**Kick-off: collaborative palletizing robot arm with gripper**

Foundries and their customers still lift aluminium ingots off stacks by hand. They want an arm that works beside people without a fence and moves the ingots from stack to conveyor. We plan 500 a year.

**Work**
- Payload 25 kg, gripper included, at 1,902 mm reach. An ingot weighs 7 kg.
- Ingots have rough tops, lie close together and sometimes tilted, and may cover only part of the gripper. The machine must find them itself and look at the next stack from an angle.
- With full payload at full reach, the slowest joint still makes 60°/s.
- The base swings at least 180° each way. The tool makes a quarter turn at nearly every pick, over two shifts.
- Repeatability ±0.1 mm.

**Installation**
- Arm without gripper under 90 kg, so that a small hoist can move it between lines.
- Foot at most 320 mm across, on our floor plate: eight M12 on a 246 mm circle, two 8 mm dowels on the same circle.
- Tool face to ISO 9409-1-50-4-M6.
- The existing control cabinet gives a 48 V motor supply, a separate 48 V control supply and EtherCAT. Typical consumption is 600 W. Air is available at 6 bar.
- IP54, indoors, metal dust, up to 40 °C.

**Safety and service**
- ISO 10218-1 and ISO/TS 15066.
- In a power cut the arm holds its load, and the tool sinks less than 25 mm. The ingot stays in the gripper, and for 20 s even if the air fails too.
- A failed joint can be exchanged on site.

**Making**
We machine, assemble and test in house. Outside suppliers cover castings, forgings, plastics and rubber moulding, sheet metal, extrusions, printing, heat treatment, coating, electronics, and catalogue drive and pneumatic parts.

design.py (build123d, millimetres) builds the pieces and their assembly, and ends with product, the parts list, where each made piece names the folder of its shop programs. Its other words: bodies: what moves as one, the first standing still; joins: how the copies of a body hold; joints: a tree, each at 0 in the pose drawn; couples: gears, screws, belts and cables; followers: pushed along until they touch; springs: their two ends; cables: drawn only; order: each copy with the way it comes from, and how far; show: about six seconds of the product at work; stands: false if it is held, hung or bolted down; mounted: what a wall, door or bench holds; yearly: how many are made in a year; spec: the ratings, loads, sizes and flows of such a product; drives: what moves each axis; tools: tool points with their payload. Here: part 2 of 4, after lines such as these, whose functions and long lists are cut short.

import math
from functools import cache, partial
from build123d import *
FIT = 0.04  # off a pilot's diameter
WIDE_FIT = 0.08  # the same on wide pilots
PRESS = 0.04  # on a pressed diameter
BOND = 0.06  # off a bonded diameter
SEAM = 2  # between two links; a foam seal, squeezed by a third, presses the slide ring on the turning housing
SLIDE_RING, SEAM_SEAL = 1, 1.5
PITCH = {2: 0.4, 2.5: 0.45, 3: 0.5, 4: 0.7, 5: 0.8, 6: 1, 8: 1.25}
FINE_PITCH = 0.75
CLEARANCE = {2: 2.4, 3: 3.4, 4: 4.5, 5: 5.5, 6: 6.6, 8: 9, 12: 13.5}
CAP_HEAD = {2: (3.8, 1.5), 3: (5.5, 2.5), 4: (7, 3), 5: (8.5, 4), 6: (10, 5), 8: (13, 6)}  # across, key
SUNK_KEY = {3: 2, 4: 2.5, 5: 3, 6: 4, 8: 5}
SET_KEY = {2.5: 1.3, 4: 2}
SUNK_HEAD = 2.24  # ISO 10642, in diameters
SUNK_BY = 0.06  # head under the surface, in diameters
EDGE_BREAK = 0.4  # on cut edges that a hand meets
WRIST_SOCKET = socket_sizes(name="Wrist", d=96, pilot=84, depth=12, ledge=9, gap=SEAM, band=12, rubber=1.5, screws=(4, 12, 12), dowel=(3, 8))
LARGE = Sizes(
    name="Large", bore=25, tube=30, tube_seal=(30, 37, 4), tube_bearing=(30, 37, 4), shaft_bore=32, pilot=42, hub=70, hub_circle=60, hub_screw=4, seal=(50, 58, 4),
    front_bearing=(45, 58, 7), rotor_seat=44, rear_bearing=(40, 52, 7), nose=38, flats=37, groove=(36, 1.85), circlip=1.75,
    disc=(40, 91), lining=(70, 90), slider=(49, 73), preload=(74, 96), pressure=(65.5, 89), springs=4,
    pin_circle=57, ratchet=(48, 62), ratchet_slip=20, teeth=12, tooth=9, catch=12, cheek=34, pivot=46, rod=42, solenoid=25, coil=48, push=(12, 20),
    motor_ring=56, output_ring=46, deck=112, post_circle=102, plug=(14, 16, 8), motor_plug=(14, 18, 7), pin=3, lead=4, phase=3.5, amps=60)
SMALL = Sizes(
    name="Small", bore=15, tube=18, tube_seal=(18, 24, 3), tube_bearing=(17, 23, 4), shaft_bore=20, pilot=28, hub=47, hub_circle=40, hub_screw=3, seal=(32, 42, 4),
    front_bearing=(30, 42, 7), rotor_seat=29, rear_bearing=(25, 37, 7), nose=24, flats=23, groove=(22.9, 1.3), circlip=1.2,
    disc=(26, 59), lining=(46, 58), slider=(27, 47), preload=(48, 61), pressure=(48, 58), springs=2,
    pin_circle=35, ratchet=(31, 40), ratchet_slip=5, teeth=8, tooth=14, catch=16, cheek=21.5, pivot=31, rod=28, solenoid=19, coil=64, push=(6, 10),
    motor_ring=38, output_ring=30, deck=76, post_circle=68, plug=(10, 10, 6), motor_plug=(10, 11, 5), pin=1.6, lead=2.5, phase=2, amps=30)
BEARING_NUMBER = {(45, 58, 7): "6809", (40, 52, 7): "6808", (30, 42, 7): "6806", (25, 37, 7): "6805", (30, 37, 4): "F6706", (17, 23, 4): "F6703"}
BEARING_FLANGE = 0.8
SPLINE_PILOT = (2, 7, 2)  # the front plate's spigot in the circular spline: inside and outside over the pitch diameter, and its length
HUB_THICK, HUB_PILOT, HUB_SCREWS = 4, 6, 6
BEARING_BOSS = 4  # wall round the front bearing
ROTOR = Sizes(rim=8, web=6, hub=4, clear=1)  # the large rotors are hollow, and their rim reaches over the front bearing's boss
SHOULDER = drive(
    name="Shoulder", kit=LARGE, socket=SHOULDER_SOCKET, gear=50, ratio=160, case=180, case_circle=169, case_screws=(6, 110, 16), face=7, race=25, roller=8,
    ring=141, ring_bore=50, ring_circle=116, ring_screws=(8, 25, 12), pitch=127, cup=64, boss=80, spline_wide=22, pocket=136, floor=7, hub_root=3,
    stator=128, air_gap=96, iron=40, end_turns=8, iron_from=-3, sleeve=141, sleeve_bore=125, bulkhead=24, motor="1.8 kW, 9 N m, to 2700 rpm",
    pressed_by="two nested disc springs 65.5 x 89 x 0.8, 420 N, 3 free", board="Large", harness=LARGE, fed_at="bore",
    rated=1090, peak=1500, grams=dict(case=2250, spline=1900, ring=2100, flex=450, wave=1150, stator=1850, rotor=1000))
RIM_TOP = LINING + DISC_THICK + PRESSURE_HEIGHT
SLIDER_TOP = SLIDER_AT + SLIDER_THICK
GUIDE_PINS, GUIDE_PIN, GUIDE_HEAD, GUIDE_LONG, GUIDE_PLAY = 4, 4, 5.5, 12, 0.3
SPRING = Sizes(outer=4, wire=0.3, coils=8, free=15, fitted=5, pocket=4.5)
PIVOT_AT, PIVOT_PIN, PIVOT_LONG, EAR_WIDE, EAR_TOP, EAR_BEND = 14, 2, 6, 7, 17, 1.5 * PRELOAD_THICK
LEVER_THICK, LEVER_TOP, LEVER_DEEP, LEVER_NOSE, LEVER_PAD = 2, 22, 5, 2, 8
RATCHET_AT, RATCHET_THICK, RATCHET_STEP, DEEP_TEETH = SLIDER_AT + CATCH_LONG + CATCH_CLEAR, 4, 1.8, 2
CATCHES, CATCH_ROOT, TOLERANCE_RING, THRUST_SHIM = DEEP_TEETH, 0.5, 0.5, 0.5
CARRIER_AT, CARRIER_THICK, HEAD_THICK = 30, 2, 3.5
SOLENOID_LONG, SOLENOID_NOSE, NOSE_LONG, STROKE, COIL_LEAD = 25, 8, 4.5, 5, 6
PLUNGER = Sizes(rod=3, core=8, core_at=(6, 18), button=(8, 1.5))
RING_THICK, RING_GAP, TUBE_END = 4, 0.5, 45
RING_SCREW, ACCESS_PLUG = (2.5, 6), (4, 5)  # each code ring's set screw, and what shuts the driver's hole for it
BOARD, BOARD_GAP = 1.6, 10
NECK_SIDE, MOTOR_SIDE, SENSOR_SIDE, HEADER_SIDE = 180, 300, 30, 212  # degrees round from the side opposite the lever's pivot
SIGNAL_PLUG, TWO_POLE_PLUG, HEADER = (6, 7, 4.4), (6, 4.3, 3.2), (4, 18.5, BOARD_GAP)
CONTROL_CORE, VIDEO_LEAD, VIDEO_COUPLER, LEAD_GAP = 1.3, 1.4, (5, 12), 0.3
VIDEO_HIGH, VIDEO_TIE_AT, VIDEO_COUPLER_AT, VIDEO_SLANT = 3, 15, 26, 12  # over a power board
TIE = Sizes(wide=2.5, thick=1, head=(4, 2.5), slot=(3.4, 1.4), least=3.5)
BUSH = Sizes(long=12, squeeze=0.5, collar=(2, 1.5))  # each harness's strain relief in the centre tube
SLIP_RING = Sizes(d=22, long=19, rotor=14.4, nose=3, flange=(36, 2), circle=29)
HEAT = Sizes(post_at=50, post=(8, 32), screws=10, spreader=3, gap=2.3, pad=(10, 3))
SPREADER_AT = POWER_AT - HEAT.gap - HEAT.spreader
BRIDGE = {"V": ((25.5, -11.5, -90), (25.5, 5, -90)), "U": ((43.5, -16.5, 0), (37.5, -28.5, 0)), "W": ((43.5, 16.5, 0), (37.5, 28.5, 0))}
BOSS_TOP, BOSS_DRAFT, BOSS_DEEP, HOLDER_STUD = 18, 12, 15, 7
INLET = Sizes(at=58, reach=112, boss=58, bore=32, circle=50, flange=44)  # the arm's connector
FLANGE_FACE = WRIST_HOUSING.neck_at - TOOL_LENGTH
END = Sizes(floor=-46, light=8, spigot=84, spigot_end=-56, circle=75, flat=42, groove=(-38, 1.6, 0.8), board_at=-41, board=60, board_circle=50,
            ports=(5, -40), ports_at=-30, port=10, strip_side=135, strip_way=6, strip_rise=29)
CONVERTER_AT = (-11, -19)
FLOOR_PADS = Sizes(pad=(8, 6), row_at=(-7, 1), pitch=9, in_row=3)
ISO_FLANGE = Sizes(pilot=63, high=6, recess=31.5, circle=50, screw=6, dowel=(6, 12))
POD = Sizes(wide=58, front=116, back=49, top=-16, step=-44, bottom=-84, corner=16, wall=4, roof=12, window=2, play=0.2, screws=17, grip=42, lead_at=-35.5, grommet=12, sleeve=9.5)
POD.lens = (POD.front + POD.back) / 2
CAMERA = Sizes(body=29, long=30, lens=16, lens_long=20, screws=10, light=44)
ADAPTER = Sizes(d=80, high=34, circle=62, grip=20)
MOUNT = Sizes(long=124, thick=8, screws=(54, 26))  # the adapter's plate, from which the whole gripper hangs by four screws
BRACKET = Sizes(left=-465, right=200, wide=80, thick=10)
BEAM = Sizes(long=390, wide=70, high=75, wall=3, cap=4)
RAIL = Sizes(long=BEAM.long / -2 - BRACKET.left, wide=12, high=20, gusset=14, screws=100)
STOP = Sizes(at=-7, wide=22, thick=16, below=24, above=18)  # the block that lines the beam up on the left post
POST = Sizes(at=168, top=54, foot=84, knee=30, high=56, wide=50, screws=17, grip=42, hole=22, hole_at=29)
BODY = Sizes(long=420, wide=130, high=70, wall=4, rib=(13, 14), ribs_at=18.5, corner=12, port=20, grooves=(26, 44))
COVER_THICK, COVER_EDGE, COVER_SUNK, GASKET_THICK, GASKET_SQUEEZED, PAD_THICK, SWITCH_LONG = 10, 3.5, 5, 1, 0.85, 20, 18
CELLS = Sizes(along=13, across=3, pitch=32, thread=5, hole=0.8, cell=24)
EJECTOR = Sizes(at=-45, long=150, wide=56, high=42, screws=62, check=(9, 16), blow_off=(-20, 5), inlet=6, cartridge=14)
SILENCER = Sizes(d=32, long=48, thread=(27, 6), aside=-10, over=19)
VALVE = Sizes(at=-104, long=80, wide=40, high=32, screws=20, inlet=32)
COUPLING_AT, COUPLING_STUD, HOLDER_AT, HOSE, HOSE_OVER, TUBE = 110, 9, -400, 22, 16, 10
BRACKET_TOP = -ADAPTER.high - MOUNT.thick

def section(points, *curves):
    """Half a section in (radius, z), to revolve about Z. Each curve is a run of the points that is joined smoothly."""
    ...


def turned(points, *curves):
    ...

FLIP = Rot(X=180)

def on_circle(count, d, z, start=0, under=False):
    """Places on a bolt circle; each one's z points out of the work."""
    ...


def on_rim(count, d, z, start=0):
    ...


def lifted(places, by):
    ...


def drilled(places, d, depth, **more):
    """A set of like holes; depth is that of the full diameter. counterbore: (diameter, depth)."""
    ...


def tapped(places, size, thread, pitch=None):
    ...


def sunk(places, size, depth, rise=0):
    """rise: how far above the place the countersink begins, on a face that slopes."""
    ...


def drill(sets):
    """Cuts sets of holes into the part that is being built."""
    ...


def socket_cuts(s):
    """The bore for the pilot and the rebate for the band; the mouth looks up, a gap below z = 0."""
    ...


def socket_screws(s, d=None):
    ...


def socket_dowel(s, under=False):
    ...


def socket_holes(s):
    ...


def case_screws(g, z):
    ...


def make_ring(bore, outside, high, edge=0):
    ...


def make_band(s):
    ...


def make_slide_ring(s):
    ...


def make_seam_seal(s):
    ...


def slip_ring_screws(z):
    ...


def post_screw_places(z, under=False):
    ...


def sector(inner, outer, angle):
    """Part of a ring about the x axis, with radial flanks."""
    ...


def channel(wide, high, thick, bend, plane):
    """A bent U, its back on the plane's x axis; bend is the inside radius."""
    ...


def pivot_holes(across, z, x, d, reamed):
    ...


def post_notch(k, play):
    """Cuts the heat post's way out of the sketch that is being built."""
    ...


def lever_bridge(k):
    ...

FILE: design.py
def lever_cheek(k, pad=False):
    """One arm of the lever in (x, z), up to its bends; pad: the arm that the solenoid pushes."""
    (back, front), low, high = lever_bridge(k), PIVOT_AT - LEVER_DEEP / 2, PIVOT_AT + LEVER_DEEP / 2
    bend, nose, half = LEVER_TOP - 2 * LEVER_THICK, SLIDER_TOP + LEVER_NOSE, LEVER_PAD / 2
    with BuildSketch() as sketch:
        Polygon((back, low), (half, low), (half, high), (front, high), (front, bend), (back, bend), align=None)
        with Locations((0, nose)):
            Circle(LEVER_NOSE)
        if pad:
            with Locations((0, high)):
                Rectangle(LEVER_PAD, bend - high, align=(Align.CENTER, Align.MIN))
    return sketch.sketch


def pad_end(k):
    return k.rod + LEVER_PAD / 2


def lever_holes(k):
    return pivot_holes(2 * (k.cheek + LEVER_THICK), PIVOT_AT, -k.pivot, PIVOT_PIN + 0.1, False)


@cache
def make_lever(k):
    """The solenoid pushes a pad right beside one nose, so it lifts no more than the springs' own force. The wide bridge takes the other arm along."""
    back, front = lever_bridge(k)
    with BuildPart() as lever:
        extrude(channel(2 * (k.cheek + LEVER_THICK), 2 * LEVER_THICK + 1, LEVER_THICK, LEVER_THICK, Plane((back, 0, LEVER_TOP), x_dir=(0, -1, 0), z_dir=(1, 0, 0))), amount=front - back)
        for offset in (k.cheek, -k.cheek - LEVER_THICK):
            extrude(Plane.XZ.offset(offset) * lever_cheek(k, offset < 0), amount=LEVER_THICK, dir=(0, -1, 0))
        with BuildSketch(Plane.YZ):
            with Locations((k.cheek + 2 * LEVER_THICK, LEVER_TOP - 2 * LEVER_THICK)):
                Circle(2 * LEVER_THICK)
                Circle(LEVER_THICK, mode=Mode.SUBTRACT)
                Rectangle(2 * LEVER_THICK, 2 * LEVER_THICK, align=(Align.MAX, Align.MIN), mode=Mode.INTERSECT)
            with Locations((pad_end(k), LEVER_TOP)):
                Rectangle(pad_end(k) - k.cheek - 2 * LEVER_THICK, LEVER_THICK, align=Align.MAX)
        extrude(amount=LEVER_PAD / 2, both=True)
        drill(lever_holes(k))
    return lever.part


def ratchet_outline(k):
    root, tip = (d / 2 for d in k.ratchet)
    tooth = sector(root - 2, tip, k.tooth)
    with BuildSketch() as outline:
        Circle(root)
        with PolarLocations(0, k.teeth, 180 / k.teeth):
            add(tooth)
        fillet(outline.vertices().filter_by(lambda corner: abs(corner.Y) > 0.1 and abs(math.degrees(math.atan2(corner.Y, corner.X)) % (360 / k.teeth) - 180 / k.teeth) > 1), 0.8)
    return outline.sketch


def ratchet_reliefs(k):
    """Curved slots under the teeth between two deep ones: their width, the radius of their middle, and each one's first and last angle."""
    wide, span = 10, 360 / DEEP_TEETH
    r = k.ratchet[0] / 2 - 0.3 + wide / 2
    clear = k.tooth / 2 + math.degrees(math.asin((wide / 2 + 1) / r))
    return wide, r, [(180 / k.teeth + span * n + clear, 180 / k.teeth + span * (n + 1) - clear) for n in range(DEEP_TEETH)]


@cache
def make_ratchet(k):
    """Two teeth have the full depth: the catches find the wide gaps between them at any speed. The others stand a step higher, and hold the joint closely once it is slow."""
    wide, r, arcs = ratchet_reliefs(k)
    with BuildPart() as ratchet:
        extrude(ratchet_outline(k), amount=RATCHET_THICK)
        Hole(k.nose / 2 + TOLERANCE_RING)
        with BuildSketch():
            for first, last in arcs:
                SlotArc(Edge.make_circle(r, start_angle=first, end_angle=last), wide)
        extrude(amount=RATCHET_STEP, mode=Mode.SUBTRACT)
    return ratchet.part


# ---------------------------------------------------------------- sensor carrier and boards

def head_screws(k, z):
    return [Rot(Z=SENSOR_SIDE) * Pos(k.motor_ring / 2 + 4, side * 5, z) for side in (1, -1)]


def solenoid_place(k, z=0):
    return Pos(0, k.rod, z)


def plug_notch(k, side=NECK_SIDE):
    """Cuts the way of a harness's plug out of the sketch that is being built."""
    with BuildSketch(mode=Mode.PRIVATE) as notch:
        RectangleRounded(20, k.plug[1] + 4, 2)
    add(Rot(Z=side) * Pos(plug_radius(k) + 12, 0) * notch.sketch, mode=Mode.SUBTRACT)


@cache
def make_carrier(k):
    with BuildPart() as carrier:
        with BuildSketch():
            Circle(k.deck / 2)
            Circle((k.tube_bearing[1] + FIT) / 2, mode=Mode.SUBTRACT)
            post_notch(k, 1)
            plug_notch(k)
            with PolarLocations(k.post_circle / 2, 3):
                Circle(CLEARANCE[3] / 2, mode=Mode.SUBTRACT)
            with Locations(*head_screws(k, 0)):
                Circle(CLEARANCE[2] / 2, mode=Mode.SUBTRACT)
            with Locations(solenoid_place(k)):
                Circle(SOLENOID_NOSE / 2 + 0.15, mode=Mode.SUBTRACT)
        extrude(amount=CARRIER_THICK)
    return carrier.part


def board_outline(k, bore):
    with BuildSketch() as sketch:
        Circle(k.deck / 2)
        Circle(bore / 2, mode=Mode.SUBTRACT)
        with PolarLocations(k.post_circle / 2, 3):
            Circle(1.6, mode=Mode.SUBTRACT)
        with Locations(solenoid_place(k) * Pos(Y=15)):
            SlotCenterToCenter(30, k.solenoid + 2, rotation=90, mode=Mode.SUBTRACT)
        plug_notch(k)
    return sketch.sketch


@cache
def make_control_board(k):
    with BuildPart() as board:
        with BuildSketch():
            add(board_outline(k, k.tube + 5))
            post_notch(k, 0.5)
        extrude(amount=BOARD)
    return board.part


def plug_radius(k):
    """Where the mouths of the outward plugs stand: a lead's bend inside its way past the boards."""
    return k.deck / 2 - 2.5 * k.lead


@cache
def make_power_board(g):
    k = g.kit
    with BuildPart() as board:
        with BuildSketch():
            add(board_outline(k, k.bore + 1))
            plug_notch(k, MOTOR_SIDE)
            for kit, plug, poles in [*((kit, plug, 2) for kit, plug in bus_plugs(g)), (k, motor_plug(k), 3)]:
                with Locations(*[plug * Pos(x, y, -BOARD) for x, y in plug_pins(kit, poles)]):
                    Circle(kit.pin / 2, mode=Mode.SUBTRACT)
            for place, leads, _ in ties(g):
                with Locations(*[place * Pos(0, side * (bundle_width(leads) + TIE.thick) / 2, -BOARD) for side in (1, -1)]):
                    SlotOverall(*TIE.slot, mode=Mode.SUBTRACT)
        extrude(amount=BOARD)
    return board.part


def bus_plugs(g):
    """A power board's plugs as (size, place): to the neck and to the bore. Each one's mouth looks along its x."""
    return [(g.kit, Rot(Z=NECK_SIDE) * Pos(plug_radius(g.kit), 0, BOARD)), (g.harness, Rot(Z=NECK_SIDE) * Pos(-g.kit.tube / 2 - 4, 0, BOARD))]


def motor_plug(k):
    return Rot(Z=MOTOR_SIDE) * Pos(plug_radius(k), 0, BOARD)


def plug_pins(k, poles):
    (long, wide, _), sides = (k.plug, (1, -1)) if poles == 2 else (k.motor_plug, (-1, 0, 1))
    return [(-0.7 * long, side * wide / 3) for side in sides]


def cores(k):
    """48 V, the bus lead, the control supply and 0 V lie side by side: each one's diameter and its distance from the middle."""
    sizes = (k.lead, k.lead, CONTROL_CORE, k.lead)
    edge = (sum(sizes) + 3 * LEAD_GAP) / 2
    return tuple((d, edge - sum(sizes[:n]) - n * LEAD_GAP - d / 2) for n, d in enumerate(sizes))


def video_side(k):
    """Where the camera's lead lies beside them."""
    return -(k.plug[1] + VIDEO_LEAD + LEAD_GAP) / 2


def video_run(g, along):
    """A place on the camera lead's way over a power board, from the bore toward the neck."""
    return Rot(Z=NECK_SIDE) * Pos(0, video_side(g.kit), BOARD) * Rot(Z=-VIDEO_SLANT) * Pos(X=along)


def bundle_width(leads):
    return max(sum(d + LEAD_GAP for d, _ in leads), TIE.least)


def ties(g):
    """What keeps the twist off a power board's plug and off the video coupler: (place, leads, their height over the board)."""
    kit, plug = bus_plugs(g)[1]
    return [(plug * Pos(X=TIE.wide), cores(kit), kit.plug[2] / 2), (video_run(g, VIDEO_TIE_AT), ((VIDEO_LEAD, 0),), VIDEO_HIGH)]


def transistor_places(phase):
    return [Rot(Z=MOTOR_SIDE) * Pos(out, side) * Rot(Z=turn) for out, side, turn in BRIDGE[phase]]


def heat_post_holes():
    ends = [Pos(Y=side * HEAT.screws) for side in (1, -1)]
    return [tapped([end * FLIP for end in ends], 3, 10), tapped([end * Pos(Z=SPREADER_AT - RIM_TOP) for end in ends], 3, 7)]


@cache
def make_heat_post():
    with BuildPart() as post:
        Box(*HEAT.post, SPREADER_AT - RIM_TOP, align=(Align.CENTER, Align.CENTER, Align.MIN))
        drill(heat_post_holes())
    return post.part


def spreader_holes():
    return [sunk(post_screw_places(HEAT.spreader), 3, HEAT.spreader + 1)]


@cache
def make_heat_spreader():
    pins = plug_pins(LARGE, 3)
    with BuildPart() as spreader:
        with BuildSketch(Plane.XY.rotated((0, 0, MOTOR_SIDE))) as outline:
            Polygon((20, -17), (31, -35), (60, -35), (60, 35), (31, 35), (20, 17), align=None)
            Circle(LARGE.deck / 2 + 1, mode=Mode.INTERSECT)
            fillet(outline.vertices().filter_by(lambda corner: abs(corner.Y) > 1), 2)
            # window under the motor plug's pins
            with Locations(pins[1]):
                SlotCenterToCenter(2 * pins[2][1], 8, rotation=90, mode=Mode.SUBTRACT)
        extrude(amount=HEAT.spreader)
        drill(spreader_holes())
    return spreader.part


def signal_plugs(k):
    """The plugs on a control board: motor encoder, output encoder, brake."""
    return [*(Rot(Z=SENSOR_SIDE) * Pos(k.deck / 2 - 4, side * 4.5, BOARD) for side in (1, -1)), solenoid_place(k, BOARD) * Rot(Z=30) * Pos(X=-k.solenoid / 2 - COIL_LEAD)]


def header_place(k):
    return Rot(Z=HEADER_SIDE) * Pos(k.deck / 2 - 5, 0, BOARD)


# ---------------------------------------------------------------- end module and camera

def pod_screws(y):
    return [Pos(side * POD.screws, y, POD.top - POD.roof / 2) * Rot(X=-90) for side in (1, -1)]


def tool_ports():
    return [Rot(Z=angle) * Pos(WRIST_SOCKET.d / 2, 0, END.ports_at) * Rot(Y=90) for angle in END.ports]


def end_module_holes():
    """Each lead's way passes its plug."""
    return [*socket_holes(WRIST_SOCKET), tapped(on_circle(8, END.circle, END.spigot_end, 22.5, under=True), 4, 8),
            tapped(on_circle(3, END.board_circle, END.floor, 60), 3, 7), tapped(pod_screws(END.flat), 4, 9.5),
            drilled([Pos(0, END.flat, POD.lead_at) * Rot(X=-90)], POD.grommet, 11), tapped(tool_ports(), END.port, 17, FINE_PITCH),
            drilled(on_circle(1, 2 * END.strip_rise, END.floor, END.strip_side), END.strip_way + 1, END.strip_way - 1),
            drilled(on_rim(1, END.spigot, END.floor - END.light / 2, END.strip_side), END.strip_way, END.spigot / 2 - END.strip_rise)]


def make_end_module():
    s, (top, wide, deep) = WRIST_SOCKET, END.groove
    r, way, neck = s.d / 2, s.pilot / 2 - s.ledge, (END.spigot - WIDE_FIT) / 2
    with BuildPart() as module:
        revolve(section([(way, -SEAM), (r, -SEAM), (r, top), (r - deep, top), (r - deep, top - wide), (r, top - wide), (r, END.floor, 0.5), (neck, END.floor),
                         (neck, END.spigot_end, 0.5), (0, END.spigot_end), (0, END.floor), (way, END.floor)]), Axis.Z)
        for cut in socket_cuts(s):
            add(cut, mode=Mode.SUBTRACT)
        with Locations((0, END.flat, POD.step)):
            Box(s.d, 10, POD.top - POD.step, align=(Align.CENTER, Align.MIN, Align.MIN), mode=Mode.SUBTRACT)
        drill(end_module_holes())
    return module.part


def make_light_ring():
    return make_ring(END.spigot + 3.4, WRIST_SOCKET.d, END.light - 2 * GASKET_SQUEEZED, 0.3)


def make_light_gasket():
    return make_ring(END.spigot + 3.4, WRIST_SOCKET.d, GASKET_THICK)


def tool_flange_holes():
    f = ISO_FLANGE
    return [sunk(on_circle(8, END.circle, FLANGE_FACE + f.high, 22.5, under=True), 4, 7), tapped(on_circle(4, f.circle, FLANGE_FACE, 45, under=True), f.screw, 14.5),
            drilled(on_circle(1, f.circle, FLANGE_FACE, under=True), f.dowel[0] + 0.01, f.dowel[1] / 2 + 1, reamed=True)]


def make_tool_flange():
    f, r, back = ISO_FLANGE, WRIST_SOCKET.d / 2, END.floor - END.light
    with BuildPart() as flange:
        revolve(section([(0, FLANGE_FACE + f.high), (f.recess / 2, FLANGE_FACE + f.high), (f.recess / 2, FLANGE_FACE, 0.5), (f.pilot / 2, FLANGE_FACE, 0.5), (f.pilot / 2, FLANGE_FACE + f.high),
                         (r, FLANGE_FACE + f.high, 2), (r, back, 0.5), (END.spigot / 2, back, 0.3), (END.spigot / 2, END.spigot_end), (0, END.spigot_end)]), Axis.Z)
        drill(tool_flange_holes())
    return flange.part


TOOL_FEED = Pos(0, -10, BOARD) * Rot(Z=90)


def make_tool_board():
    with BuildPart() as board:
        with BuildSketch():
            Circle(END.board / 2)
            with PolarLocations(END.board_circle / 2, 3, 60):
                Circle(1.6, mode=Mode.SUBTRACT)
            with Locations(*[TOOL_FEED * Pos(x, y, -BOARD) for x, y in plug_pins(SMALL, 2)]):
                Circle(SMALL.pin / 2, mode=Mode.SUBTRACT)
        extrude(amount=BOARD)
    return board.part


def floor_pads():
    row = [Pos(*FLOOR_PADS.row_at) * place for place in GridLocations(FLOOR_PADS.pitch, 0, FLOOR_PADS.in_row, 1)]
    return [Pos(Z=END.floor) * place for place in (Pos(*CONVERTER_AT), *row)]


def tool_plugs():
    """The small plugs, all on top of the tool board: two ports, camera pod, light strip."""
    return [Rot(Z=angle) * Pos(r, 0, BOARD) for angle, r in (*((angle, 19) for angle in END.ports), (90, 22), (END.strip_side, 25))]


def pod_outline(inset=0):
    with BuildSketch() as sketch:
        with Locations((0, POD.lens)):
            RectangleRounded(POD.wide - 2 * inset, POD.front - POD.back - 2 * inset, POD.corner - inset)
    return sketch.sketch


def camera_screws(z):
    return [Pos(0, POD.lens + side * CAMERA.screws, z) for side in (1, -1)]


def pod_buttons():
    return [Pos(0, POD.front, z) * Rot(X=-90) for z in (-37, -55)]


def pod_holes():
    return [drilled(pod_screws(POD.front), CLEARANCE[4], POD.front - END.flat + 1, counterbore=(8, POD.front - END.flat - POD.grip)),
            sunk(camera_screws(POD.top), 3, POD.roof + 1), tapped(pod_buttons(), 12, POD.wall + 2, FINE_PITCH),
            drilled([Pos(0, END.flat, POD.lead_at) * Rot(X=90)], POD.grommet, POD.back - END.flat + POD.wall + 1)]


def saddle_outline():
    """The pod with the foot that stands on the end module's flat."""
    half = POD.screws + 5
    with BuildSketch() as sketch:
        add(pod_outline())
        with Locations((0, END.flat)):
            Rectangle(2 * half, POD.corner, align=(Align.CENTER, Align.MIN))
        fillet(sketch.vertices().filter_by(lambda corner: abs(abs(corner.X) - half) < 0.01 and corner.Y > POD.back), 11)
    return sketch.sketch


def make_camera_pod():
    with BuildPart() as pod:
        extrude(Pos(Z=POD.bottom) * pod_outline(), amount=POD.top - POD.bottom)
        extrude(Pos(Z=POD.step + POD.play) * saddle_outline(), amount=POD.top - POD.step - POD.play)
        extrude(Pos(Z=POD.bottom) * pod_outline(POD.wall), amount=POD.top - POD.bottom - POD.roof, mode=Mode.SUBTRACT)
        extrude(Pos(Z=POD.bottom) * pod_outline(POD.wall / 2), amount=POD.window, mode=Mode.SUBTRACT)
        drill(pod_holes())
    return pod.part


def make_camera_window():
    with BuildPart() as window:
        extrude(pod_outline(POD.wall / 2 + 0.15), amount=POD.window)
    return window.part


# ---------------------------------------------------------------- gripper

def adapter_holes():
    f = ISO_FLANGE
    return [drilled(on_circle(4, f.circle, -ADAPTER.high, 45, under=True), CLEARANCE[f.screw], ADAPTER.high + 1, counterbore=(11, ADAPTER.high - ADAPTER.grip)),
            tapped(on_circle(4, ADAPTER.circle, -ADAPTER.high, under=True), 6, 15), drilled(on_circle(1, f.circle, 0), f.dowel[0] - 0.02, f.dowel[1] / 2 + 1, reamed=True)]


def make_adapter():
    pilot, r, low = (ISO_FLANGE.recess - FIT) / 2, ADAPTER.d / 2, -ADAPTER.high
    with BuildPart() as adapter:
        revolve(section([(10, 5), (pilot, 5, 0.5), (pilot, 0), (r, 0, 4), (r, low, 1), (pilot, low), (pilot, BRACKET_TOP - 5, 0.5), (10, BRACKET_TOP - 5)]), Axis.Z)
        drill(adapter_holes())
    return adapter.part


def mount_screws(z):
    return [Pos(x * MOUNT.screws[0], y * MOUNT.screws[1], z) for x in (1, -1) for y in (1, -1)]


def mount_dowel(z):
    return Pos(MOUNT.screws[0], 0, z)


def adapter_plate_holes():
    """The second set lets the flange's screws and their driver through."""
    top, through = MOUNT.thick, MOUNT.thick + 3
    return [sunk(on_circle(4, ADAPTER.circle, 0, under=True), 6, through), drilled(on_circle(4, ISO_FLANGE.circle, top, 45), CAP_HEAD[ISO_FLANGE.screw][0] + 1, through),
            drilled(mount_screws(top), CLEARANCE[6], through), drilled([mount_dowel(top)], ISO_FLANGE.dowel[0] + 0.02, through, reamed=True)]


def make_adapter_plate():
    with BuildPart() as plate:
        with BuildSketch():
            RectangleRounded(MOUNT.long, BRACKET.wide, 5)
            Circle(ISO_FLANGE.recess / 2 + 0.15, mode=Mode.SUBTRACT)
        extrude(amount=MOUNT.thick)
        drill(adapter_plate_holes())
    return plate.part


def beam_screws(z, hand=-1):
    return [Pos(X=end * POST.at) * screw for end in (1, -1) for screw in post_screws(z, hand)]


def rail_places(z):
    return [Pos(BRACKET.left + RAIL.long / 2, side * (BRACKET.wide - RAIL.wide - 10) / 2, z) for side in (1, -1)]


def rail_screws():
    return [Pos(end * RAIL.screws, 0, 0) for end in (1, -1)]


def valve_screws(z):
    return [Pos(end * VALVE.screws, end * 13, z) for end in (1, -1)]


def bracket_holes():
    top, through = BRACKET.thick, BRACKET.thick + 3
    return [tapped([*mount_screws(top), *beam_screws(top)], 6, through), drilled(beam_screws(top, 1), CAP_HEAD[6][0] + 1, through),
            drilled([mount_dowel(top)], ISO_FLANGE.dowel[0] - 0.02, through, reamed=True),
            drilled([rail * screw for rail in rail_places(top) for screw in rail_screws()], CLEARANCE[5], through),
            tapped([Pos(VALVE.at, 0) * screw for screw in valve_screws(top)], 4, through), tapped([Pos(COUPLING_AT, 0, top)], 8, through), tapped([Pos(HOLDER_AT, 0, top)], 6, through)]


def bracket_outline():
    with BuildSketch() as sketch:
        with Locations(((BRACKET.left + BRACKET.right) / 2, 0)):
            RectangleRounded(BRACKET.right - BRACKET.left, BRACKET.wide, 5)
        Circle(ISO_FLANGE.recess / 2 + 0.15, mode=Mode.SUBTRACT)
    return sketch.sketch


def make_bracket():
    with BuildPart() as bracket:
        extrude(bracket_outline(), amount=BRACKET.thick)
        chamfer(bracket.faces().filter_by(Plane.XY).edges(), EDGE_BREAK)
        drill(bracket_holes())
    return bracket.part


def rail_holes():
    return [tapped(rail_screws(), 5, 12)]


def rail_outline():
    """The gusset bears on the beam's end."""
    end, low = RAIL.long / 2, -RAIL.high - RAIL.gusset
    with BuildSketch() as sketch:
        Polygon((-end, 0), (-end, -RAIL.high), (end - RAIL.gusset, -RAIL.high), (end - 3, low), (end, low), (end, 0), align=None)
        fillet(sketch.vertices().group_by(Axis.X)[1], RAIL.gusset)
    return sketch.sketch


@cache
def make_rail():
    with BuildPart() as rail:
        extrude(Plane.XZ * rail_outline(), amount=RAIL.wide / 2, both=True)
        drill(rail_holes())
    return rail.part


def beam_holes():
    """All screws sit inside the beam, and each has a hole for its head and the driver in the opposite wall."""
    walls = lambda hand: [*beam_screws(BEAM.high, hand), *(place * FLIP for place in beam_screws(0, -hand))]
    return [drilled(walls(-1), CLEARANCE[6], BEAM.wall + 1), drilled(walls(1), CAP_HEAD[6][0] + 1, BEAM.wall + 1)]


def beam_section():
    with BuildSketch(Plane.YZ) as sketch:
        with Locations((0, BEAM.high / 2)):
            RectangleRounded(BEAM.wide, BEAM.high, BEAM.wall + 1)
            RectangleRounded(BEAM.wide - 2 * BEAM.wall, BEAM.high - 2 * BEAM.wall, 1, mode=Mode.SUBTRACT)
    return sketch.sketch


def make_beam():
    with BuildPart() as beam:
        extrude(beam_section(), amount=BEAM.long / 2, both=True)
        chamfer(beam.faces().filter_by(Plane.YZ).edges(), EDGE_BREAK)
        drill(beam_holes())
    return beam.part


def post_screws(z, hand=-1):
    return [Pos(side * POST.screws, hand * side * POST.screws, z) for side in (1, -1)]


STOP_SEAT = Pos(STOP.at, -POST.wide / 2, POST.high - STOP.below / 2) * Rot(X=90)


def post_holes():
    return [tapped(post_screws(POST.high, 1), 6, 17), drilled(post_screws(POST.high), CLEARANCE[5], POST.high + 1, counterbore=(9, POST.high - POST.grip)),
            drilled([Pos(side * POST.foot / 2, 0, POST.hole_at) * Rot(Y=90 * side) for side in (1, -1)], POST.hole, POST.foot / 2 + 1), tapped([STOP_SEAT], 5, 10.5)]


def post_outline():
    top, foot = POST.top / 2, POST.foot / 2
    with BuildSketch(Plane.XZ) as sketch:
        Polygon((-foot, 0), (foot, 0), (foot, 4), (top, POST.knee), (top, POST.high), (-top, POST.high), (-top, POST.knee), (-foot, 4), align=None)
        fillet(sketch.vertices().group_by(Axis.Y)[2], 12)
    return sketch.sketch


@cache
def make_post():
    with BuildPart() as post:
        extrude(post_outline(), amount=POST.wide / 2, both=True)
        drill(post_holes())
    return post.part


def stop_outline():
    """Across the block, in (y, z); its step lies under the beam."""
    step, rebate = STOP.below / 2, (BEAM.wide - POST.wide) / 2
    return [(-step, 0), (step - 0.3, 0), (step - 0.3, rebate), (step + STOP.above, rebate), (step + STOP.above, STOP.thick), (-step, STOP.thick)]


def stop_holes():
    return [drilled([Pos(Z=STOP.thick)], CLEARANCE[5], STOP.thick + 1)]


def make_beam_stop():
    with BuildPart() as stop:
        with BuildSketch(Plane.YZ):
            Polygon(*stop_outline(), align=None)
        extrude(amount=STOP.wide / 2, both=True)
        drill(stop_holes())
    return stop.part


def cover_screws(z):
    return [Pos(x * (BODY.wide - BODY.corner) / 2, y * (BODY.high - BODY.corner) / 2, z) for x in (1, -1) for y in (1, -1)]


def body_ends():
    return [Plane((end * BODY.long / 2, 0, BODY.high / 2), x_dir=(0, end, 0), z_dir=(end, 0, 0)).location for end in (1, -1)]


def chamber_outline():
    """The vacuum chamber across the body, about the body's middle; its corners and two ribs keep all threads but the cells' blind."""
    with BuildSketch() as sketch:
        Rectangle(BODY.wide - 2 * BODY.wall, BODY.high - 2 * BODY.wall)
        chamfer(sketch.vertices(), BODY.corner + 1)
        with Locations(*[(side * BODY.ribs_at, BODY.high / 2) for side in (1, -1)]):
            RectangleRounded(BODY.rib[0], 2 * BODY.rib[1], 2, mode=Mode.SUBTRACT)
    return sketch.sketch

def body_section():
    with BuildSketch() as sketch:
        RectangleRounded(BODY.wide, BODY.high, 4)
        with Locations(*[(side * BODY.wide / 2, z - BODY.high / 2) for side in (1, -1) for z in BODY.grooves]):
            Circle(1.5, mode=Mode.SUBTRACT)
        add(chamber_outline(), mode=Mode.SUBTRACT)
    return sketch.sketch


def cell_places():
    return GridLocations(CELLS.pitch, CELLS.pitch, CELLS.along, CELLS.across).local_locations


def ejector_screws(z):
    return [Pos(end * EJECTOR.screws, end * 20, z) for end in (1, -1)]


def body_holes():
    through = BODY.wall + 1
    return [tapped([place * FLIP for place in cell_places()], CELLS.thread, through + 1), drilled([Pos(EJECTOR.at, 0, BODY.high)], BODY.port, through),
            tapped([*beam_screws(BODY.high), *(Pos(EJECTOR.at, 0) * screw for screw in ejector_screws(BODY.high))], 5, 9.5),
            tapped([end * screw for end in body_ends() for screw in cover_screws(0)], 5, 12)]


def make_vacuum_body():
    with BuildPart() as body:
        extrude(body_ends()[0] * body_section(), amount=BODY.long, dir=(-1, 0, 0))
        drill(body_holes())
    return body.part


def cover_holes():
    return [drilled(cover_screws(COVER_THICK), CLEARANCE[5], COVER_THICK + 1, counterbore=(9, COVER_SUNK)), tapped([Pos(Z=COVER_THICK)], 8, COVER_THICK + 2, FINE_PITCH)]


@cache
def make_end_cover():
    with BuildPart() as cover:
        with BuildSketch():
            RectangleRounded(BODY.wide, BODY.high, 4)
        extrude(amount=COVER_THICK)
        chamfer(cover.edges().group_by(Axis.Z)[-1], COVER_EDGE)
        drill(cover_holes())
    return cover.part


@cache
def make_cover_gasket():
    with BuildPart() as gasket:
        with BuildSketch():
            RectangleRounded(BODY.wide, BODY.high, 4)
            add(chamber_outline(), mode=Mode.SUBTRACT)
            with Locations(*cover_screws(0)):
                Circle(CLEARANCE[5] / 2, mode=Mode.SUBTRACT)
        extrude(amount=GASKET_THICK)
    return gasket.part


def make_foam_pad():
    with BuildPart() as pad:
        with BuildSketch():
            RectangleRounded(BODY.long + 4, BODY.wide - 4, 6)
            with Locations(*cell_places()):
                Circle(CELLS.cell / 2, mode=Mode.SUBTRACT)
        extrude(amount=PAD_THICK)
    return pad.part


# ---------------------------------------------------------------- bought parts

def key_socket(across, top, deep):
    with BuildSketch(Plane.XY.offset(top)) as hexagon:
        RegularPolygon(across / 2, 6, major_radius=False)
    extrude(hexagon.sketch, amount=-deep, mode=Mode.SUBTRACT)


@cache
def make_cap_screw(size, long):
    head, key = CAP_HEAD[size]
    with BuildPart() as screw:
        revolve(section([(0, -long), (size / 2, -long), (size / 2, 0), (head / 2, 0), (head / 2, size), (0, size)]), Axis.Z)
        key_socket(key, size, 0.55 * size)
    return screw.part


@cache
def make_sunk_screw(size, long):
    head = SUNK_HEAD * size / 2
    with BuildPart() as screw:
        revolve(section([(0, -long), (size / 2, -long), (size / 2, size / 2 - head), (head, 0), (0, 0)]), Axis.Z)
        key_socket(SUNK_KEY[size], 0, 0.44 * size)
    return screw.part


@cache
def make_set_screw(size, long):
    with BuildPart() as screw:
        revolve(section([(0, -long), (size / 2, -long, 0.2 * size), (size / 2, 0), (0, 0)]), Axis.Z)
        key_socket(SET_KEY[size], 0, 0.5 * size)
    return screw.part


@cache
def make_dowel(d, long):
    return turned([(0, 0), (d / 2, 0, 0.1 * d), (d / 2, long, 0.1 * d), (0, long)])


@cache
def make_o_ring(bore, cord):
    with BuildPart() as ring:
        Torus((bore + cord) / 2, cord / 2)
    return ring.part


@cache
def make_standoff(long, stud):
    with BuildPart() as standoff:
        with BuildSketch():
            RegularPolygon(2.5, 6, major_radius=False)
        extrude(amount=long)
        Cylinder(1.5, stud, align=(Align.CENTER, Align.CENTER, Align.MAX))
        with Locations((0, 0, long)):
            Hole(1.5, 6)
    return standoff.part


def raceway(g, side):
    """The crossed rollers' outer flanks, as (radius, z); side moves them outward."""
    r, middle = g.ring / 2 + side, g.face + g.race / 2
    return [(r, middle - g.roller), (r + g.roller, middle), (r, middle + g.roller)]


def case_holes(g):
    with Locations(*case_screws(g, 0)):
        Cylinder(CLEARANCE[g.case_screws[0]] / 2, 2 * g.shoulder, mode=Mode.SUBTRACT)


@cache
def make_outer_ring(g):
    """With the aluminium spacer that reaches along the cup to the circular spline."""
    r, end, spacer = g.ring / 2 + 0.05, g.face + g.race, g.case_circle / 2 - g.case_screws[0]
    with BuildPart() as ring:
        revolve(section([(r, g.face), *raceway(g, 0.05), (r, end), (spacer, end), (spacer, g.spline[0]),
                         ((g.case - WIDE_FIT) / 2, g.spline[0], 0.3), ((g.case - WIDE_FIT) / 2, g.face, 0.3)]), Axis.Z)
        case_holes(g)
    return ring.part


@cache
def make_circular_spline(g):
    with BuildPart() as spline:
        add(Pos(Z=g.spline[0]) * make_ring(g.pitch + 0.2, g.case - (WIDE_FIT if g is SHOULDER else FIT), g.spline[1] - g.spline[0], 0.3))
        r, floor = (g.pitch + SPLINE_PILOT[1]) / 2, g.spline[1] - SPLINE_PILOT[2] - 0.2
        revolve(section([(0, floor), (r, floor), (r, g.spline[1] - 0.3), (r + 0.3, g.spline[1]), (0, g.spline[1])]), Axis.Z, mode=Mode.SUBTRACT)
        case_holes(g)
    return spline.part


def ring_thread(g):
    size, long, _ = g.ring_screws
    return long - g.floor - g.face + 2 * PITCH[size]


@cache
def make_inner_ring(g):
    end = g.face + g.race
    with BuildPart() as ring:
        revolve(section([(g.ring / 2, g.face), *raceway(g, 0), (g.ring / 2, end), (g.ring_bore / 2, end), (g.ring_bore / 2, g.face, 0.5)]), Axis.Z)
        add(make_ring(g.ring_bore + 8, g.ring_circle - 2.5 * g.ring_screws[0], g.face + 0.6 * g.race), mode=Mode.SUBTRACT)
        with Locations(*on_circle(g.ring_screws[2], g.ring_circle, g.face)):
            Hole(g.ring_screws[0] / 2, ring_thread(g))
    return ring.part


@cache
def make_flexspline(g):
    r, boss_r, floor, end = g.pitch / 2, g.boss / 2, g.face + g.race, g.spline[1] - 1
    return turned([(g.ring_bore / 2, floor), (boss_r, floor), (boss_r, floor + 2), (r, floor + 2, 0.5), (r, end), (r - 1, end), (r - 1, floor + 3), (g.ring_bore / 2, floor + 3)])


@cache
def make_wave_generator(g):
    with BuildPart() as cam:
        add(Pos(Z=g.spline[0]) * make_ring(g.kit.pilot, g.pitch - 2.1, g.wave_end - g.spline[0], 0.5))
        add(Pos(Z=g.wave_end - 1.5) * make_ring(0.8 * g.pitch, 0.92 * g.pitch, 2), mode=Mode.SUBTRACT)
        with PolarLocations(g.kit.hub_circle / 2, HUB_SCREWS):
            Cylinder(g.kit.hub_screw / 2, 2 * g.shoulder, mode=Mode.SUBTRACT)
    return cam.part


@cache
def make_stator(g):
    bore, iron, copper = g.air_gap / 2 + 0.3, (g.stator - BOND) / 2, g.sleeve_bore / 2 - 0.5
    start, end = g.iron_at - g.end_turns, g.iron_end + g.end_turns
    return turned([(bore + 1, start, 2), (copper, start, 2), (copper, g.iron_at), (iron, g.iron_at, 0.3), (iron, g.iron_end, 0.3), (copper, g.iron_end), (copper, end, 2),
                   (bore + 1, end, 2), (bore + 1, g.iron_end), (bore, g.iron_end), (bore, g.iron_at), (bore + 1, g.iron_at)])


@cache
def make_rotor(g):
    bore, magnets = g.kit.rotor_seat / 2, g.air_gap / 2 - 0.3
    rim, hub, web = magnets - ROTOR.rim, bore + ROTOR.hub, max(g.iron_at, g.bearing_end + ROTOR.clear)
    recess = max(rim, g.kit.front_bearing[1] / 2 + BEARING_BOSS + ROTOR.clear)
    overhang = [(recess, web), (recess, g.iron_at)] if g.iron_at < web else []
    hollow = [(rim, g.iron_end), (rim, web + ROTOR.web), (hub, web + ROTOR.web), (hub, g.iron_end)] if g.kit is LARGE else []
    return turned([(bore, g.bearing_end, 0.3), (bore + 2, g.bearing_end), (bore + 2, web), *overhang, (magnets, g.iron_at, 0.5), (magnets, g.iron_end, 0.5), *hollow, (bore, g.iron_end)])


@cache
def make_bearing(bore, outside, wide, flange=0):
    split, ridge, out = (0.68 * bore + 0.32 * outside) / 2, min(1.5, wide / 4), outside / 2
    track = lambda r: [(r, 0, 0.3), (r, wide / 2 - ridge), (r + ridge, wide / 2), (r, wide / 2 + ridge), (r, wide, 0.3)]
    rim = [(out + flange, wide), (out + flange, wide - flange), (out, wide - flange)] if flange else [(out, wide, 0.3)]
    return [turned([(bore / 2, 0, 0.3), *track(split), (bore / 2, wide, 0.3)]), turned([(out, 0, 0.3), *track(split + 0.05), *rim])]


@cache
def make_lip_seal(shaft, outside, wide):
    r, out = shaft / 2, outside / 2
    return turned([(out, 0), (out, wide, 0.4), (r + 0.6, wide), (r - 0.1, 1), (r + 0.5, 0.2), (r + 1.2, 0.6), (r + 1.5, wide - 1), (out - 1, wide - 1), (out - 1, 0)])


@cache
def make_guide_pin():
    """Its head, over z = 0, stops the sliding plate."""
    r = GUIDE_PIN / 2
    return turned([(0, -GUIDE_LONG), (r, -GUIDE_LONG, 0.3), (r, 0), (GUIDE_HEAD / 2, 0), (GUIDE_HEAD / 2, 1), (0, 1)])


@cache
def make_nut(size, across, high, collar=0):
    with BuildPart() as nut:
        with BuildSketch():
            RegularPolygon(across / 2, 6, major_radius=False)
        extrude(amount=high)
        Cylinder(0.47 * across, high + collar, align=(Align.CENTER, Align.CENTER, Align.MIN))
        Hole(size / 2)
    return nut.part


@cache
def make_brake_spring():
    return make_ring(SPRING.outer - 2 * SPRING.wire, SPRING.outer, SPRING.fitted)


@cache
def make_circlip(k):
    r = k.groove[0] / 2
    with BuildPart() as clip:
        with BuildSketch():
            Circle(r + 3)
            with Locations((r + 2.2, 3.5), (r + 2.2, -3.5)):
                Circle(2.2)
                Circle(0.9, mode=Mode.SUBTRACT)
            Circle(r, mode=Mode.SUBTRACT)
            Rectangle(2 * r, 2, align=(Align.MIN, Align.CENTER), mode=Mode.SUBTRACT)
        extrude(amount=k.circlip)
    return clip.part


@cache
def make_solenoid(k):
    """The coil in its can, standing on z = 0 with its threaded nose below."""
    r, nose, rod, core, (pole, top) = k.solenoid / 2, SOLENOID_NOSE / 2, PLUNGER.rod / 2 + 0.05, PLUNGER.core / 2 + 0.05, PLUNGER.core_at
    return turned([(rod, -NOSE_LONG), (nose, -NOSE_LONG), (nose, 0), (r, 0), (r, SOLENOID_LONG, 0.5), (rod, SOLENOID_LONG), (rod, top + STROKE), (core, top + STROKE), (core, pole), (rod, pole)])


@cache
def make_plunger():
    """Its rod goes on through the can's back to a button."""
    rod, core, (pole, top), (button, high) = PLUNGER.rod / 2, PLUNGER.core / 2, PLUNGER.core_at, PLUNGER.button
    tip, tail = LEVER_TOP - CARRIER_AT - CARRIER_THICK, SOLENOID_LONG + 0.5
    return turned([(0, tip), (rod, tip, 1.2), (rod, pole), (core, pole), (core, top), (rod, top), (rod, tail), (button / 2, tail), (button / 2, tail + high, 0.5), (0, tail + high)])


@cache
def make_tie(leads, high):
    """A strap through two slots of a board, round a rubber saddle and the leads on it; strap and saddle are one piece"""
    wide, top, (head, head_high) = bundle_width(leads), high + max(leads)[0] / 2 + TIE.thick, TIE.head
    with BuildPart() as tie:
        with BuildSketch(Plane.YZ):
            with Locations((0, -BOARD - TIE.thick)):
                RectangleRounded(wide + 2 * TIE.thick, top + BOARD + TIE.thick, TIE.thick, align=(Align.CENTER, Align.MIN))
            Rectangle(wide, BOARD, align=(Align.CENTER, Align.MAX), mode=Mode.SUBTRACT)
            for d, side in leads:
                with Locations((side, high)):
                    Circle(d / 2, mode=Mode.SUBTRACT)
        extrude(amount=TIE.wide / 2, both=True)
        with Locations((0, 0, top - TIE.thick / 2)):
            Box(head, head, head_high, align=(Align.CENTER, Align.CENTER, Align.MIN))
    return tie.part


@cache
def make_harness_bush(g):
    r, (rim, high) = (g.kit.bore + BUSH.squeeze) / 2, BUSH.collar
    with BuildPart() as bush:
        revolve(section([(0, -high), (r + rim, -high), (r + rim, 0), (r, 0), (r, BUSH.long, 0.8), (0, BUSH.long)]), Axis.Z)
        for d, side in (*cores(g.harness), (VIDEO_LEAD, video_side(g.harness))):
            with Locations((0, side)):
                Hole(d / 2)
    return bush.part


def make_slip_ring():
    """Case and rotor of the capsule; its flange bears on z = 0, and the rotor's nose reaches into the centre tube."""
    s, (flange, thick) = SLIP_RING, SLIP_RING.flange
    drum = lambda play: [(0, 2 - s.long - play), (s.rotor / 2 + 1 + play, 2 - s.long - play), (s.rotor / 2 + 1 + play, play - thick), (s.rotor / 2 + play, play - thick)]
    with BuildPart() as case:
        revolve(section([*drum(0.05), (s.rotor / 2 + 0.05, 0), (flange / 2, 0), (flange / 2, -thick), (s.d / 2, -thick), (s.d / 2, -s.long, 0.5), (0, -s.long)]), Axis.Z)
        drill([drilled(slip_ring_screws(-thick), CLEARANCE[2], thick + 1)])
    return case.part, turned([*drum(0), (s.rotor / 2, s.nose, 0.3), (0, s.nose)])


@cache
def make_code_ring(bore, outside):
    with BuildPart() as ring:
        add(make_ring(bore, outside, RING_THICK, 0.3))
        with Locations(ring_screw(outside / 2)):
            Cylinder(RING_SCREW[0] / 2, outside / 2, align=(Align.CENTER, Align.CENTER, Align.MAX), mode=Mode.SUBTRACT)
    return ring.part


def ring_screw(r):
    return on_rim(1, 2 * r, RING_THICK / 2, SENSOR_SIDE)[0]


@cache
def make_gap_pad(side, thick):
    with BuildPart() as pad:
        Box(side, side, thick, align=(Align.CENTER, Align.CENTER, Align.MIN))
    return pad.part


@cache
def make_read_head(k, upper):
    """It stays clear of the centre tube's bearing."""
    hole, clear = (CLEARANCE[2], BEARING_FLANGE + 0.5) if upper else (2, HEAD_THICK)
    with BuildPart() as head:
        with Locations(Rot(Z=SENSOR_SIDE) * Pos(k.motor_ring / 2 - 1, 0)):
            Box(16, 16, HEAD_THICK, align=(Align.CENTER, Align.CENTER, Align.MIN))
        Cylinder(k.tube_bearing[1] / 2 + 1.2, 2 * clear, mode=Mode.SUBTRACT)
        with Locations(*head_screws(k, 0)):
            Hole(hole / 2)
    return head.part


@cache
def make_plug(long, wide, high):
    """The leads leave along x. Only the socket is soldered, and the keyed plug pulls out of it; both are one block"""
    with BuildPart() as plug:
        Box(long, wide, high, align=(Align.MAX, Align.CENTER, Align.MIN))
        chamfer(plug.edges().filter_by(Axis.X).group_by(Axis.Z)[-1].sort_by(Axis.Y)[-1], high / 5)
    return plug.part


@cache
def make_header():
    with BuildPart() as header:
        Box(*HEADER, align=(Align.CENTER, Align.CENTER, Align.MIN))
    return header.part


@cache
def make_fitting(thread, stud, across, long, d):
    """A screw-in part: stud, hexagon and round body."""
    with BuildPart() as fitting:
        revolve(section([(0, -stud), (thread / 2, -stud), (thread / 2, 0), (d / 2, 0), (d / 2, long, 0.5), (0, long)]), Axis.Z)
        with BuildSketch():
            RegularPolygon(across / 2, 6, major_radius=False)
        extrude(amount=2)
    return fitting.part


def inlet_outline():
    with BuildSketch() as sketch:
        RectangleRounded(INLET.flange, INLET.flange, 5)
        with PolarLocations(INLET.circle / 2, 4, 45):
            Circle(CLEARANCE[4] / 2, mode=Mode.SUBTRACT)
    return sketch.sketch


def make_inlet():
    with BuildPart() as inlet:
        extrude(inlet_outline(), amount=4)
        revolve(section([(0, -10), (15.5, -10), (15.5, 4), (18, 4), (18, 20), (20, 20, 1), (20, 48, 2), (0, 48)]), Axis.Z)
    return inlet.part


def make_inlet_gasket():
    with BuildPart() as gasket:
        extrude(inlet_outline(), amount=GASKET_THICK)
        Hole(INLET.bore / 2)
    return gasket.part


def make_camera():
    with BuildPart() as camera:
        Box(CAMERA.body, CAMERA.body, CAMERA.long, align=(Align.CENTER, Align.CENTER, Align.MAX))
        Cylinder(CAMERA.lens / 2, CAMERA.long + CAMERA.lens_long, align=(Align.CENTER, Align.CENTER, Align.MAX))
        with GridLocations(1, 2 * CAMERA.screws, 1, 2):
            Hole(1.5, 6)
    return camera.part


@cache
def make_hose_holder(over):
    """A hinged ring on a stud; the hose runs along x."""
    with BuildPart() as holder:
        revolve(section([(0, -HOLDER_STUD), (3, -HOLDER_STUD), (3, 0), (8, 0), (7, over - (HOSE + 1) / 2), (0, over - (HOSE + 1) / 2)]), Axis.Z)
        add(Pos(-8, 0, over) * Rot(Y=90) * make_ring(HOSE + 1, HOSE + 6, 16, 0.5))
    return holder.part


@cache
def make_coupling():
    """Air and signal coupling on a stud; the hose leaves along x."""
    with BuildPart() as coupling:
        revolve(section([(0, -COUPLING_STUD), (4, -COUPLING_STUD), (4, 0), (9, 0), (9, 6), (0, 6)]), Axis.Z)
        add(Pos(Z=HOSE_OVER) * Rot(Y=90) * turned([(2, -34), (8, -34, 1), (8, -20), (14, -20, 2), (14, 20, 1), (12, 20), (12, 30), (2, 30)]))
    return coupling.part


def make_valve():
    with BuildPart() as valve:
        Box(VALVE.long, VALVE.wide, VALVE.high, align=(Align.CENTER, Align.CENTER, Align.MIN))
        chamfer(valve.edges().group_by(Axis.Z)[-1], 2)
        with Locations(*valve_screws(0)):
            Hole(CLEARANCE[4] / 2)
        with Locations(Pos(VALVE.inlet, VALVE.wide / 2, HOSE_OVER) * Rot(X=-90)):
            Hole(2.5, VALVE.wide / 2 + TUBE)
        with Locations(*[Pos(-VALVE.long / 2, side, HOSE_OVER + side / 2) * Rot(Y=-90) for side in (TUBE / 2, -TUBE / 2)]):
            Hole(2, VALVE.long / 2 + VALVE.inlet + 4)
    return valve.part


SILENCER_SEAT = Pos(EJECTOR.long / 2 - SILENCER.long, SILENCER.aside, SILENCER.over) * Rot(Y=90)


def make_ejector():
    """Air enters at -x and leaves through the silencer at +x. The vacuum port looks down; a second inlet blows off into it, through a check valve of its own."""
    e, (x, z) = EJECTOR, EJECTOR.blow_off
    with BuildPart() as ejector:
        Box(e.long, e.wide, e.high, align=(Align.CENTER, Align.CENTER, Align.MIN))
        chamfer(ejector.edges().filter_by(Axis.Z), 3)
        with GridLocations(30, e.wide, 4, 2):
            Box(2, 3, 2 * e.high, mode=Mode.SUBTRACT)
        with Locations((e.long / 2, -SILENCER.aside, 0)):
            Box(SILENCER.long, e.wide, SILENCER.over + SILENCER.d / 2 + 1, align=(Align.MAX, Align.MAX, Align.MIN), mode=Mode.SUBTRACT)
        with Locations(SILENCER_SEAT):
            Cylinder(SILENCER.thread[0] / 2, 2 * SILENCER.thread[1] + 6, mode=Mode.SUBTRACT)
        with Locations(*ejector_screws(0)):
            Hole(CLEARANCE[5] / 2)
        Hole(BODY.port / 2, e.high - 10)
        for side, depth in ((-TUBE / 2, e.long), (TUBE / 2, e.long / 2 + x + 3)):
            with Locations(Pos(-e.long / 2, side, POST.hole_at) * Rot(Y=-90)):
                Hole(e.inlet / 2, depth)
        with Locations((x, TUBE / 2, z - 2)):
            Cylinder(2, POST.hole_at - z + 2, align=(Align.CENTER, Align.CENTER, Align.MIN), mode=Mode.SUBTRACT)
            Box(-x, 3, 4, align=(Align.MIN, Align.CENTER, Align.MIN), mode=Mode.SUBTRACT)
        add(make_ring(BODY.port + 4, BODY.port + 9.6, 1.5), mode=Mode.SUBTRACT)
    return ejector.part


def make_check_valve():
    """A seat and a flap, which stands open while the ejector sucks."""
    r, seat = (BODY.port + PRESS) / 2, 4
    with BuildPart() as valve:
        revolve(section([(r - 5, 0), (r, 0), (r, EJECTOR.check[1]), (r - 2, EJECTOR.check[1]), (r - 2, seat), (r - 5, seat)]), Axis.Z)
        with Locations(Pos(3 - r, 0, seat - 1) * Rot(Y=-35)):
            Cylinder(r - 3, 1, align=(Align.MIN, Align.CENTER, Align.MIN))
    return valve.part


def make_blow_off_check():
    """A cartridge with a poppet, drawn shut. Its spring, which no vacuum overcomes, is left out"""
    r, long = (EJECTOR.inlet + PRESS) / 2, EJECTOR.cartridge
    return turned([(0, 3), (1.5, 4), (1.5, 0), (r, 0), (r, long, 0.3), (r - 0.6, long), (r - 0.6, 4.5), (1.9, 4.5), (1.9, 6), (0.8, 6), (0.8, long - 2), (0, long - 2)])


def make_silencer():
    r, long, neck, stud = SILENCER.d / 2, SILENCER.long, SILENCER.thread[0] / 2, SILENCER.thread[1]
    with BuildPart() as silencer:
        revolve(section([(neck - 1.5, -stud), (neck, -stud), (neck, 0), (r, 0), (r, long, 2), (r / 2, long), (r / 2, long - 3), (neck - 1.5, long - 3)]), Axis.Z)
        with Locations((0, 0, long / 2)), PolarLocations(r, 8):
            Box(2, 3, long - 12, mode=Mode.SUBTRACT)
    return silencer.part


def make_cell_valve():
    with BuildPart() as valve:
        add(make_fitting(CELLS.thread, BODY.wall, 8, 6, 7))
        Hole(CELLS.hole / 2)
    return valve.part


def make_beam_cap():
    with BuildPart() as cap:
        with BuildSketch():
            RectangleRounded(BEAM.high, BEAM.wide, BEAM.wall + 1)
        extrude(amount=BEAM.cap)
        fillet(cap.edges().group_by(Axis.Z)[-1], 2)
        with Locations((0, 0, BEAM.cap)), GridLocations(1, BEAM.wide / 2, 1, 2):
            Box(BEAM.high - 15, 6, 4)
        with BuildSketch():
            RectangleRounded(BEAM.high - 2 * BEAM.wall + 2 * PRESS, BEAM.wide - 2 * BEAM.wall + 2 * PRESS, 1)
        extrude(amount=-BEAM.cap)
        chamfer(cap.edges().group_by(Axis.Z)[0], 0.5)
    return cap.part


# ---------------------------------------------------------------- list of parts

PIECES, PLACED, JOINS, JOINTS, COUPLES, FOLLOWERS, SPRINGS, DRIVES, CABLES, ORDER, CLOSING = {}, {}, [], [], [], [], [], [], [], [], []
BODIES = {link: [] for link in ("base", "shoulder", "upper arm", "forearm", "wrist 1", "wrist 2", "tool")}
PAINT, CAP_COLOUR = "#3c3c42 paint", "#24252b plastic"
GRIPPER_COLOUR, DARK_ANODISED = "#74746a anodised aluminium", "#4a4c4c anodised aluminium"
CASTING, BAR, STRONG_BAR = "aluminium A356", "aluminium 6061-T6", "aluminium 7075-T6"


def made(name, material, finish, **more):
    PIECES[name] = {"folder": name.lower().replace(" ", "_"), "material": material, "finish": finish, **more}
    return name


def bought(name, what, finish=None, grams=None, **more):
    PIECES[name] = {"bought": what, **({"finish": finish} if finish else {}), **({"grams": grams} if grams else {}), **more}
    return name


def copies(name, shape, places, body):
    """Places a piece on a body, and gives the names of the new copies."""
    placed = PLACED.setdefault(name, [])
    names = [f"{name}-{len(placed) + k + 1}" for k in range(len(places))]
    placed += [place * shape for place in places]
    BODIES.setdefault(body, []).extend(names)
    return names


def copy(name, shape, place, body):
    return copies(name, shape, [place], body)[0]


def point(frame, x=0, y=0, z=0):
    return [round(v, 3) for v in (frame * Pos(x, y, z)).position]


def way(frame, x=0, y=0, z=0):
    return [round(v, 6) for v in (frame * Pos(x, y, z)).position - frame.position]


def put(what, frame=None, z=1, travel=60):
    """A step of the order: what comes in along the frame's z."""
    step = {"put": [what] if isinstance(what, str) else list(what)}
    return {**step, "from": way(frame, z=z), "travel": travel} if frame else step


def group(name, steps):
    ORDER.append({"group": name, "steps": steps})
    return "@" + name


def threads(places, d, long, male=False, pitch=None):
    return [{"male": male, "d": d, "pitch": pitch or PITCH[d], "from": point(place), "to": point(place, z=-long)} for place in places]


def cap_screw_copies(size, long, frame, places, body):
    return copies(bought(f"Screw M{size}x{long}", f"ISO4762 M{size}x{long}"), make_cap_screw(size, long), [frame * place for place in places], body)


def sunk_screw_steps(size, long, frame, places, body):
    places = [frame * place for place in lifted(places, -SUNK_BY * size)]
    names = copies(bought(f"Sunk screw M{size}x{long}", f"ISO10642 M{size}x{long}", "blackened steel"), make_sunk_screw(size, long), places, body)
    return [put(name, place, travel=long + 5) for name, place in zip(names, places)]


def dowel_copy(d, long, place, body, pressed_in):
    """A dowel with its middle at the place."""
    name = copy(bought(f"Dowel {d}x{long}", f"ISO2338 {d}x{long}"), make_dowel(d, long), place * Pos(Z=-long / 2), body)
    JOINS.append([name, pressed_in, "press"])
    return name


def set_screw_step(size, long, place, body):
    name = copy(bought(f"Set screw M{size:g}x{long}", f"ISO4026 M{size:g}x{long}", "blackened steel"), make_set_screw(size, long), place, body)
    return put(name, place, travel=long + 6)


def bearing_copies(sizes, place, inner_body, outer_body):
    (bore, outside, wide), number = sizes, BEARING_NUMBER[sizes]
    flanged = number.startswith("F")
    inner, outer = make_bearing(*sizes, BEARING_FLANGE * flanged)
    what = f"BEARING {number}" if number == "6805" else f"deep groove ball bearing {number}-ZZ{'' if flanged else ' C4'}, {bore} x {outside} x {wide}"
    inner_grams, outer_grams = (round(share * bore / (3.5 if flanged else 1)) for share in (0.3, 0.55))
    return [copy(bought(f"Bearing {number} inner ring", what, "steel", inner_grams), inner, place, inner_body),
            copy(bought(f"Bearing {number} outer ring", what, "steel", outer_grams), outer, place, outer_body)]


def close_socket(s, frame, body):
    """Screws a socket to what stands in it; the band goes over the screws at the end."""
    band = copy(made(f"{s.name} band", "rubber NBR", "#1c1c20 rubber"), make_band(s), frame * Pos(Z=-s.gap - s.band), body)
    CLOSING.append({"put": [band], "in_place": "opened"})  # a closed ring, which waits on the neck and is stretched over the screws
    return sunk_screw_steps(*s.screws[:2], frame, socket_screws(s), body)


def prepare_socket(s, frame, body, owner):
    """The dowel, the seal and the slide ring go on before the flange comes in."""
    seal = copy(made(f"{s.name} seam seal", "foam", "black rubber"), make_seam_seal(s), frame * Pos(Z=-SLIDE_RING - SEAM_SEAL), body)  # closed-cell EPDM
    ring = copy(made(f"{s.name} slide ring", "acetal (POM)", "black plastic"), make_slide_ring(s), frame * Pos(Z=-SLIDE_RING), body)
    return [put(dowel_copy(*s.dowel, frame * socket_dowel(s)[0], body, owner), frame), put(seal, frame), put(ring, frame)]


def plug_piece(k):
    return bought(f"{k.name} power plug", f"keyed right-angle plug and socket, two poles of 60 V {k.amps} A and five of 3 A", "yellow plastic", k.amps // 10)


SMALL_PLUGS = {"Signal plug": (4, SIGNAL_PLUG), "Pod plug": (8, SIGNAL_PLUG), "Two-pole plug": (2, TWO_POLE_PLUG)}


def small_plug_copy(name, place, body, board):
    poles, size = SMALL_PLUGS[name]
    plug = copy(bought(name, f"keyed right-angle plug and socket, {poles} poles at 1.25 mm", "white plastic", poles / 10), make_plug(*size), place, body)
    JOINS.append([plug, board, "solder"])
    return plug
